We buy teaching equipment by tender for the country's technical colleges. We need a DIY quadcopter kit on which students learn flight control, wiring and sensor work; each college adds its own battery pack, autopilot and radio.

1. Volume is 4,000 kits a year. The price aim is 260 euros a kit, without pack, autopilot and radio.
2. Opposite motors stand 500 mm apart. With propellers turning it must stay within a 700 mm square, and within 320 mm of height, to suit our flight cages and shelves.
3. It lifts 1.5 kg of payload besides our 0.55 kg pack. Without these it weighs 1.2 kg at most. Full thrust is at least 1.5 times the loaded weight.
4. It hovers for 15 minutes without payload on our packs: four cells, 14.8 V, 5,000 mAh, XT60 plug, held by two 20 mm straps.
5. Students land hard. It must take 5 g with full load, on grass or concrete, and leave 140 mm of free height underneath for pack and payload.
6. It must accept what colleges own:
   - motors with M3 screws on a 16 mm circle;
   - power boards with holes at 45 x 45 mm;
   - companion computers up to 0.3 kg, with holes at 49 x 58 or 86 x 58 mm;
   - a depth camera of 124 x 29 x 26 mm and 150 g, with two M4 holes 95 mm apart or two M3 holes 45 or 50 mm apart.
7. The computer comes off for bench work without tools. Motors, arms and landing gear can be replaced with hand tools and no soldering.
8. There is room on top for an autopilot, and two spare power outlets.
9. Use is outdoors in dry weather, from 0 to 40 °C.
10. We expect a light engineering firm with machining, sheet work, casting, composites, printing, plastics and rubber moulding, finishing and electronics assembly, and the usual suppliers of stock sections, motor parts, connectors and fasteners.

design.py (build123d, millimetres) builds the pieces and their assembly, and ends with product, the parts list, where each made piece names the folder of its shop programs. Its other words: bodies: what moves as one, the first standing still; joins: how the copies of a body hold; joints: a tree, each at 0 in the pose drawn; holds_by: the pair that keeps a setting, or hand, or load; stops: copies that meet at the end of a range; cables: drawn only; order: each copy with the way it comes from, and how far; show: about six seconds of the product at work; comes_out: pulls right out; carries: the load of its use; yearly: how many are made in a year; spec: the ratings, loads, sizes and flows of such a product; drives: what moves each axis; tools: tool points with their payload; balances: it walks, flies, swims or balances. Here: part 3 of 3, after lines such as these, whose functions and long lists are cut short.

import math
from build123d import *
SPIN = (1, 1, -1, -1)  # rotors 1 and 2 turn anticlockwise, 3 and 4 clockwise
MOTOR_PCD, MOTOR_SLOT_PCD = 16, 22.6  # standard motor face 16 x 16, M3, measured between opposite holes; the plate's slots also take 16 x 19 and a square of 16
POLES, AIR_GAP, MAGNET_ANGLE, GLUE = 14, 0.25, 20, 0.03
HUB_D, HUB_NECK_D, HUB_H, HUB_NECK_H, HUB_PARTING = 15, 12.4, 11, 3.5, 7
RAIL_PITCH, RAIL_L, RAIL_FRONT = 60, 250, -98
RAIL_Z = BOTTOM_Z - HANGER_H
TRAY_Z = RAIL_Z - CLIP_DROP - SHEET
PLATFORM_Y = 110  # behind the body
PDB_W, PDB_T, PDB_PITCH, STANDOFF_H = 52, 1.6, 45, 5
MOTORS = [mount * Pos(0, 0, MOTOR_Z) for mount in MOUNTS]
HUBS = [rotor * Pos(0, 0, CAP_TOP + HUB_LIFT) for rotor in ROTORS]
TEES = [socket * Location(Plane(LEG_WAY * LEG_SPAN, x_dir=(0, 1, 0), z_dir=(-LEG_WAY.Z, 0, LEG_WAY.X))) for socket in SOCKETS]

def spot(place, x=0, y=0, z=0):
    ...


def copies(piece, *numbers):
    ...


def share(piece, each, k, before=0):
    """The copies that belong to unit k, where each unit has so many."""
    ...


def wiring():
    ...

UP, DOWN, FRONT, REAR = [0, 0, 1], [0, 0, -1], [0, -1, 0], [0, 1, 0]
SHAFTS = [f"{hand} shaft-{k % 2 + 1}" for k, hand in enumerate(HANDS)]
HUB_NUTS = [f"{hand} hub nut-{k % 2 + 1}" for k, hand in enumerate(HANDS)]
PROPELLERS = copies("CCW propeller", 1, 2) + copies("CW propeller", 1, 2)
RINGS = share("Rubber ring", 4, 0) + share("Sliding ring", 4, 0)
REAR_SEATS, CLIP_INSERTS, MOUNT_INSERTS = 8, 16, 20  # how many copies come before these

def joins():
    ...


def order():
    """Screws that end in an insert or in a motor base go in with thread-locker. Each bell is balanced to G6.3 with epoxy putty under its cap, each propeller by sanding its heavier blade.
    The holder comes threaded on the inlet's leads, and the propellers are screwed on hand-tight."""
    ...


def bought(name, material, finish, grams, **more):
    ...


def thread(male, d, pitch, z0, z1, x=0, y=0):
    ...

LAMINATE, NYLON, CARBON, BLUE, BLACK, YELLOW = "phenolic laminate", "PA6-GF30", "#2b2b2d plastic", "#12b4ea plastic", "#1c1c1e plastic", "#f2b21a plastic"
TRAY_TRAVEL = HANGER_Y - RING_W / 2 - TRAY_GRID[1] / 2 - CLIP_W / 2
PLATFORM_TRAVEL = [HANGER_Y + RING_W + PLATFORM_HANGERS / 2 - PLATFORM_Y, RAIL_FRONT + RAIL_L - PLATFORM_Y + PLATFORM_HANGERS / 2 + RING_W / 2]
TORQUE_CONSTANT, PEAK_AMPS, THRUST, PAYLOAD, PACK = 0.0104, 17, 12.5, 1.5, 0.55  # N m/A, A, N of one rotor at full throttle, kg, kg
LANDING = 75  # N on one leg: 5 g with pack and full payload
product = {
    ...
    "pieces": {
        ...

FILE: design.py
        **{f"Screw M{size}": {"bought": f"ISO4762 M{size}", "finish": "blackened steel"} for size in ("2.5x6", "2.5x10", "2.5x12", "3x6", "3x8", "3x12", "3x16", "3x25", "3x38")},
        "Sunk screw": {"bought": "ISO10642 M2.5x6", "finish": "blackened steel"},
        "Pan screw": {"bought": "ISO7045 M3x14", "finish": "blackened steel"},
        "Set screw": {"bought": "ISO4026 M3x5", "finish": "blackened steel"},
        "Locknut": {"bought": "ISO10511 M3", "finish": "blackened steel"},
        "Flange nut": bought("flanged nylon-insert nut M3", "steel", "blackened steel", 0.55, threads=[thread(False, 3, 0.5, 0, 3.2)]),
        "Insert M2.5": {"bought": "INSERT M2.5x4"},
        "Long insert": {"bought": "INSERT M2.5x9"},
        "Insert M3": {"bought": "INSERT M3x6"},
        "Short insert": {"bought": "INSERT M3x4"},
        "Standoff": bought("nylon spacer M3 x 5", "PA6", BLACK, 0.1),
    },
    "bodies": {
        "frame": ["Bottom plate-1"],
        **{f"rotor {k + 1}": [SHAFTS[k], HUB_NUTS[k], PROPELLERS[k], *[f"{piece}-{k + 1}" for piece in ("Rotor cap", "Yoke", "Shim", "E-clip")],
                              *share("Magnet", POLES, k), *share("Bearing inner ring", 2, k)] for k in range(4)},
        "tray": ["Battery tray-1", "Battery pad-1", *copies("Rail clip", 1, 2), *share("Insert M2.5", 4, 0, CLIP_INSERTS), *share("Sunk screw", 4, 2)],
        "platform": ["Platform-1", *share("Hanger", 4, 1), *RINGS[4:], *share("Insert M2.5", 8, 1), *share("Sunk screw", 8, 0)],
    },
    "joins": joins(),
    "joints": [
        *[{"name": f"rotor {k + 1}", "type": "hinge", "on": "frame", "moves": f"rotor {k + 1}", "at": spot(MOTORS[k]), "axis": UP} for k in range(4)],
        {"name": "tray", "type": "slide", "on": "frame", "moves": "tray", "at": [RAIL_PITCH / 2, 0, RAIL_Z], "axis": REAR, "range": [-TRAY_TRAVEL, TRAY_TRAVEL], "holds_by": ["Rail clip-1", "Rail-1"]},
        {"name": "platform", "type": "slide", "on": "frame", "moves": "platform", "at": [RAIL_PITCH / 2, PLATFORM_Y, RAIL_Z], "axis": REAR, "range": PLATFORM_TRAVEL,
         "comes_out": True, "holds_by": ["Sliding ring-2", "Rail-1"]},
    ],
    "stops": [
        {"joint": "tray", "at": TRAY_TRAVEL, "between": ["Rail clip-1", "Rubber ring-1"]},
        {"joint": "tray", "at": -TRAY_TRAVEL, "between": ["Rail clip-2", "Rubber ring-2"]},
        {"joint": "platform", "at": PLATFORM_TRAVEL[0], "between": ["Sliding ring-2", "Rubber ring-1"]},
    ],
    # Direct drive, 9,800 rpm loaded; hovering at 1.6 kg takes 5,500 rpm and 0.06 N m
    "drives": [{"joint": f"rotor {n}", "by": [f"Stator-{n}", f"Yoke-{n}"], "rated": 0.14, "peak": round(TORQUE_CONSTANT * PEAK_AMPS, 3), "speed": 9800 * 6, "brake": False} for n in (1, 2, 3, 4)],
    "tools": [{"on": "Battery tray-1", "at": [0, 0, TRAY_Z], "payload_kg": PAYLOAD}],
    "carries": [{"on": ["Battery tray-1"], "newtons": round(9.81 * (PAYLOAD + PACK))}],
    "balances": True,
    # Supply rail: the buyer's four-cell pack, 14.8 V (16.8 V full), at the XT60 inlet; two 12 AWG leads and an XT60 pair take it to the distribution board.
    # As on all such aircraft there is no main fuse, which would drop it from the air; the buyer's power module and autopilot watch the pack.
    # Arms 1 to 4: XT30 sockets 1 to 4, 17 A peak each, by a red and black 18 AWG pair through the tube to the 20 A controller; sockets 5 and 6 feed peripherals through a 3 A fuse each.
    # Each controller has a 100 uF low-ESR can, four ceramics, an 18 V suppressor and a current shunt on this rail.
    # After 5 s above 13.5 A its processor eases the motor back to that, which keeps the inlet within 60 A.
    # Motors: three phase leads from the winding to the controller's MR30 socket, red, black, blue on rotors 1 and 2 and blue, black, red on 3 and 4;
    # commutation by back-EMF, no brake but the propeller's drag and the bridge.
    # Logic rails: each controller makes 10 V, 15 mA, for its gate drivers, and from that 3.3 V, 8 mA, for its processor. Pull-downs keep the bridge off while it is in reset or blank.
    # Throttle: a white and black pair from each controller to a servo plug for the buyer's autopilot. Loss of signal, or pulling the pack's plug, stops the drives.
    "cables": wiring(),
    "order": order(),
    "show": [{"move": {f"rotor {k + 1}": spin * turn for k, spin in enumerate(SPIN)}, "seconds": seconds, "steady": steady} for turn, seconds, steady in ((360, 1.5, False), (2880, 3.5, True), (3240, 1, False))],
    # 610 g frame, with four motors, controllers and propellers
    "spec": {"grams": 610 + 4 * (64 + 21 + 12.5), "volts": 14.8, "watts": round(4 * 14.8 * PEAK_AMPS), "mates": [["Motor plate-1", f"PCD {MOTOR_PCD}"], ["Distribution board-1", f"holes {PDB_PITCH}"]],
             "loads": [{"on": PROPELLERS[0], "newtons": THRUST, "way": UP, "at": spot(HUBS[0], z=HUB_H)},  # the four arms are alike, and so are the legs
                       {"on": "Skid tube-1", "newtons": LANDING, "way": UP, "at": spot(TEES[0])}]},
}
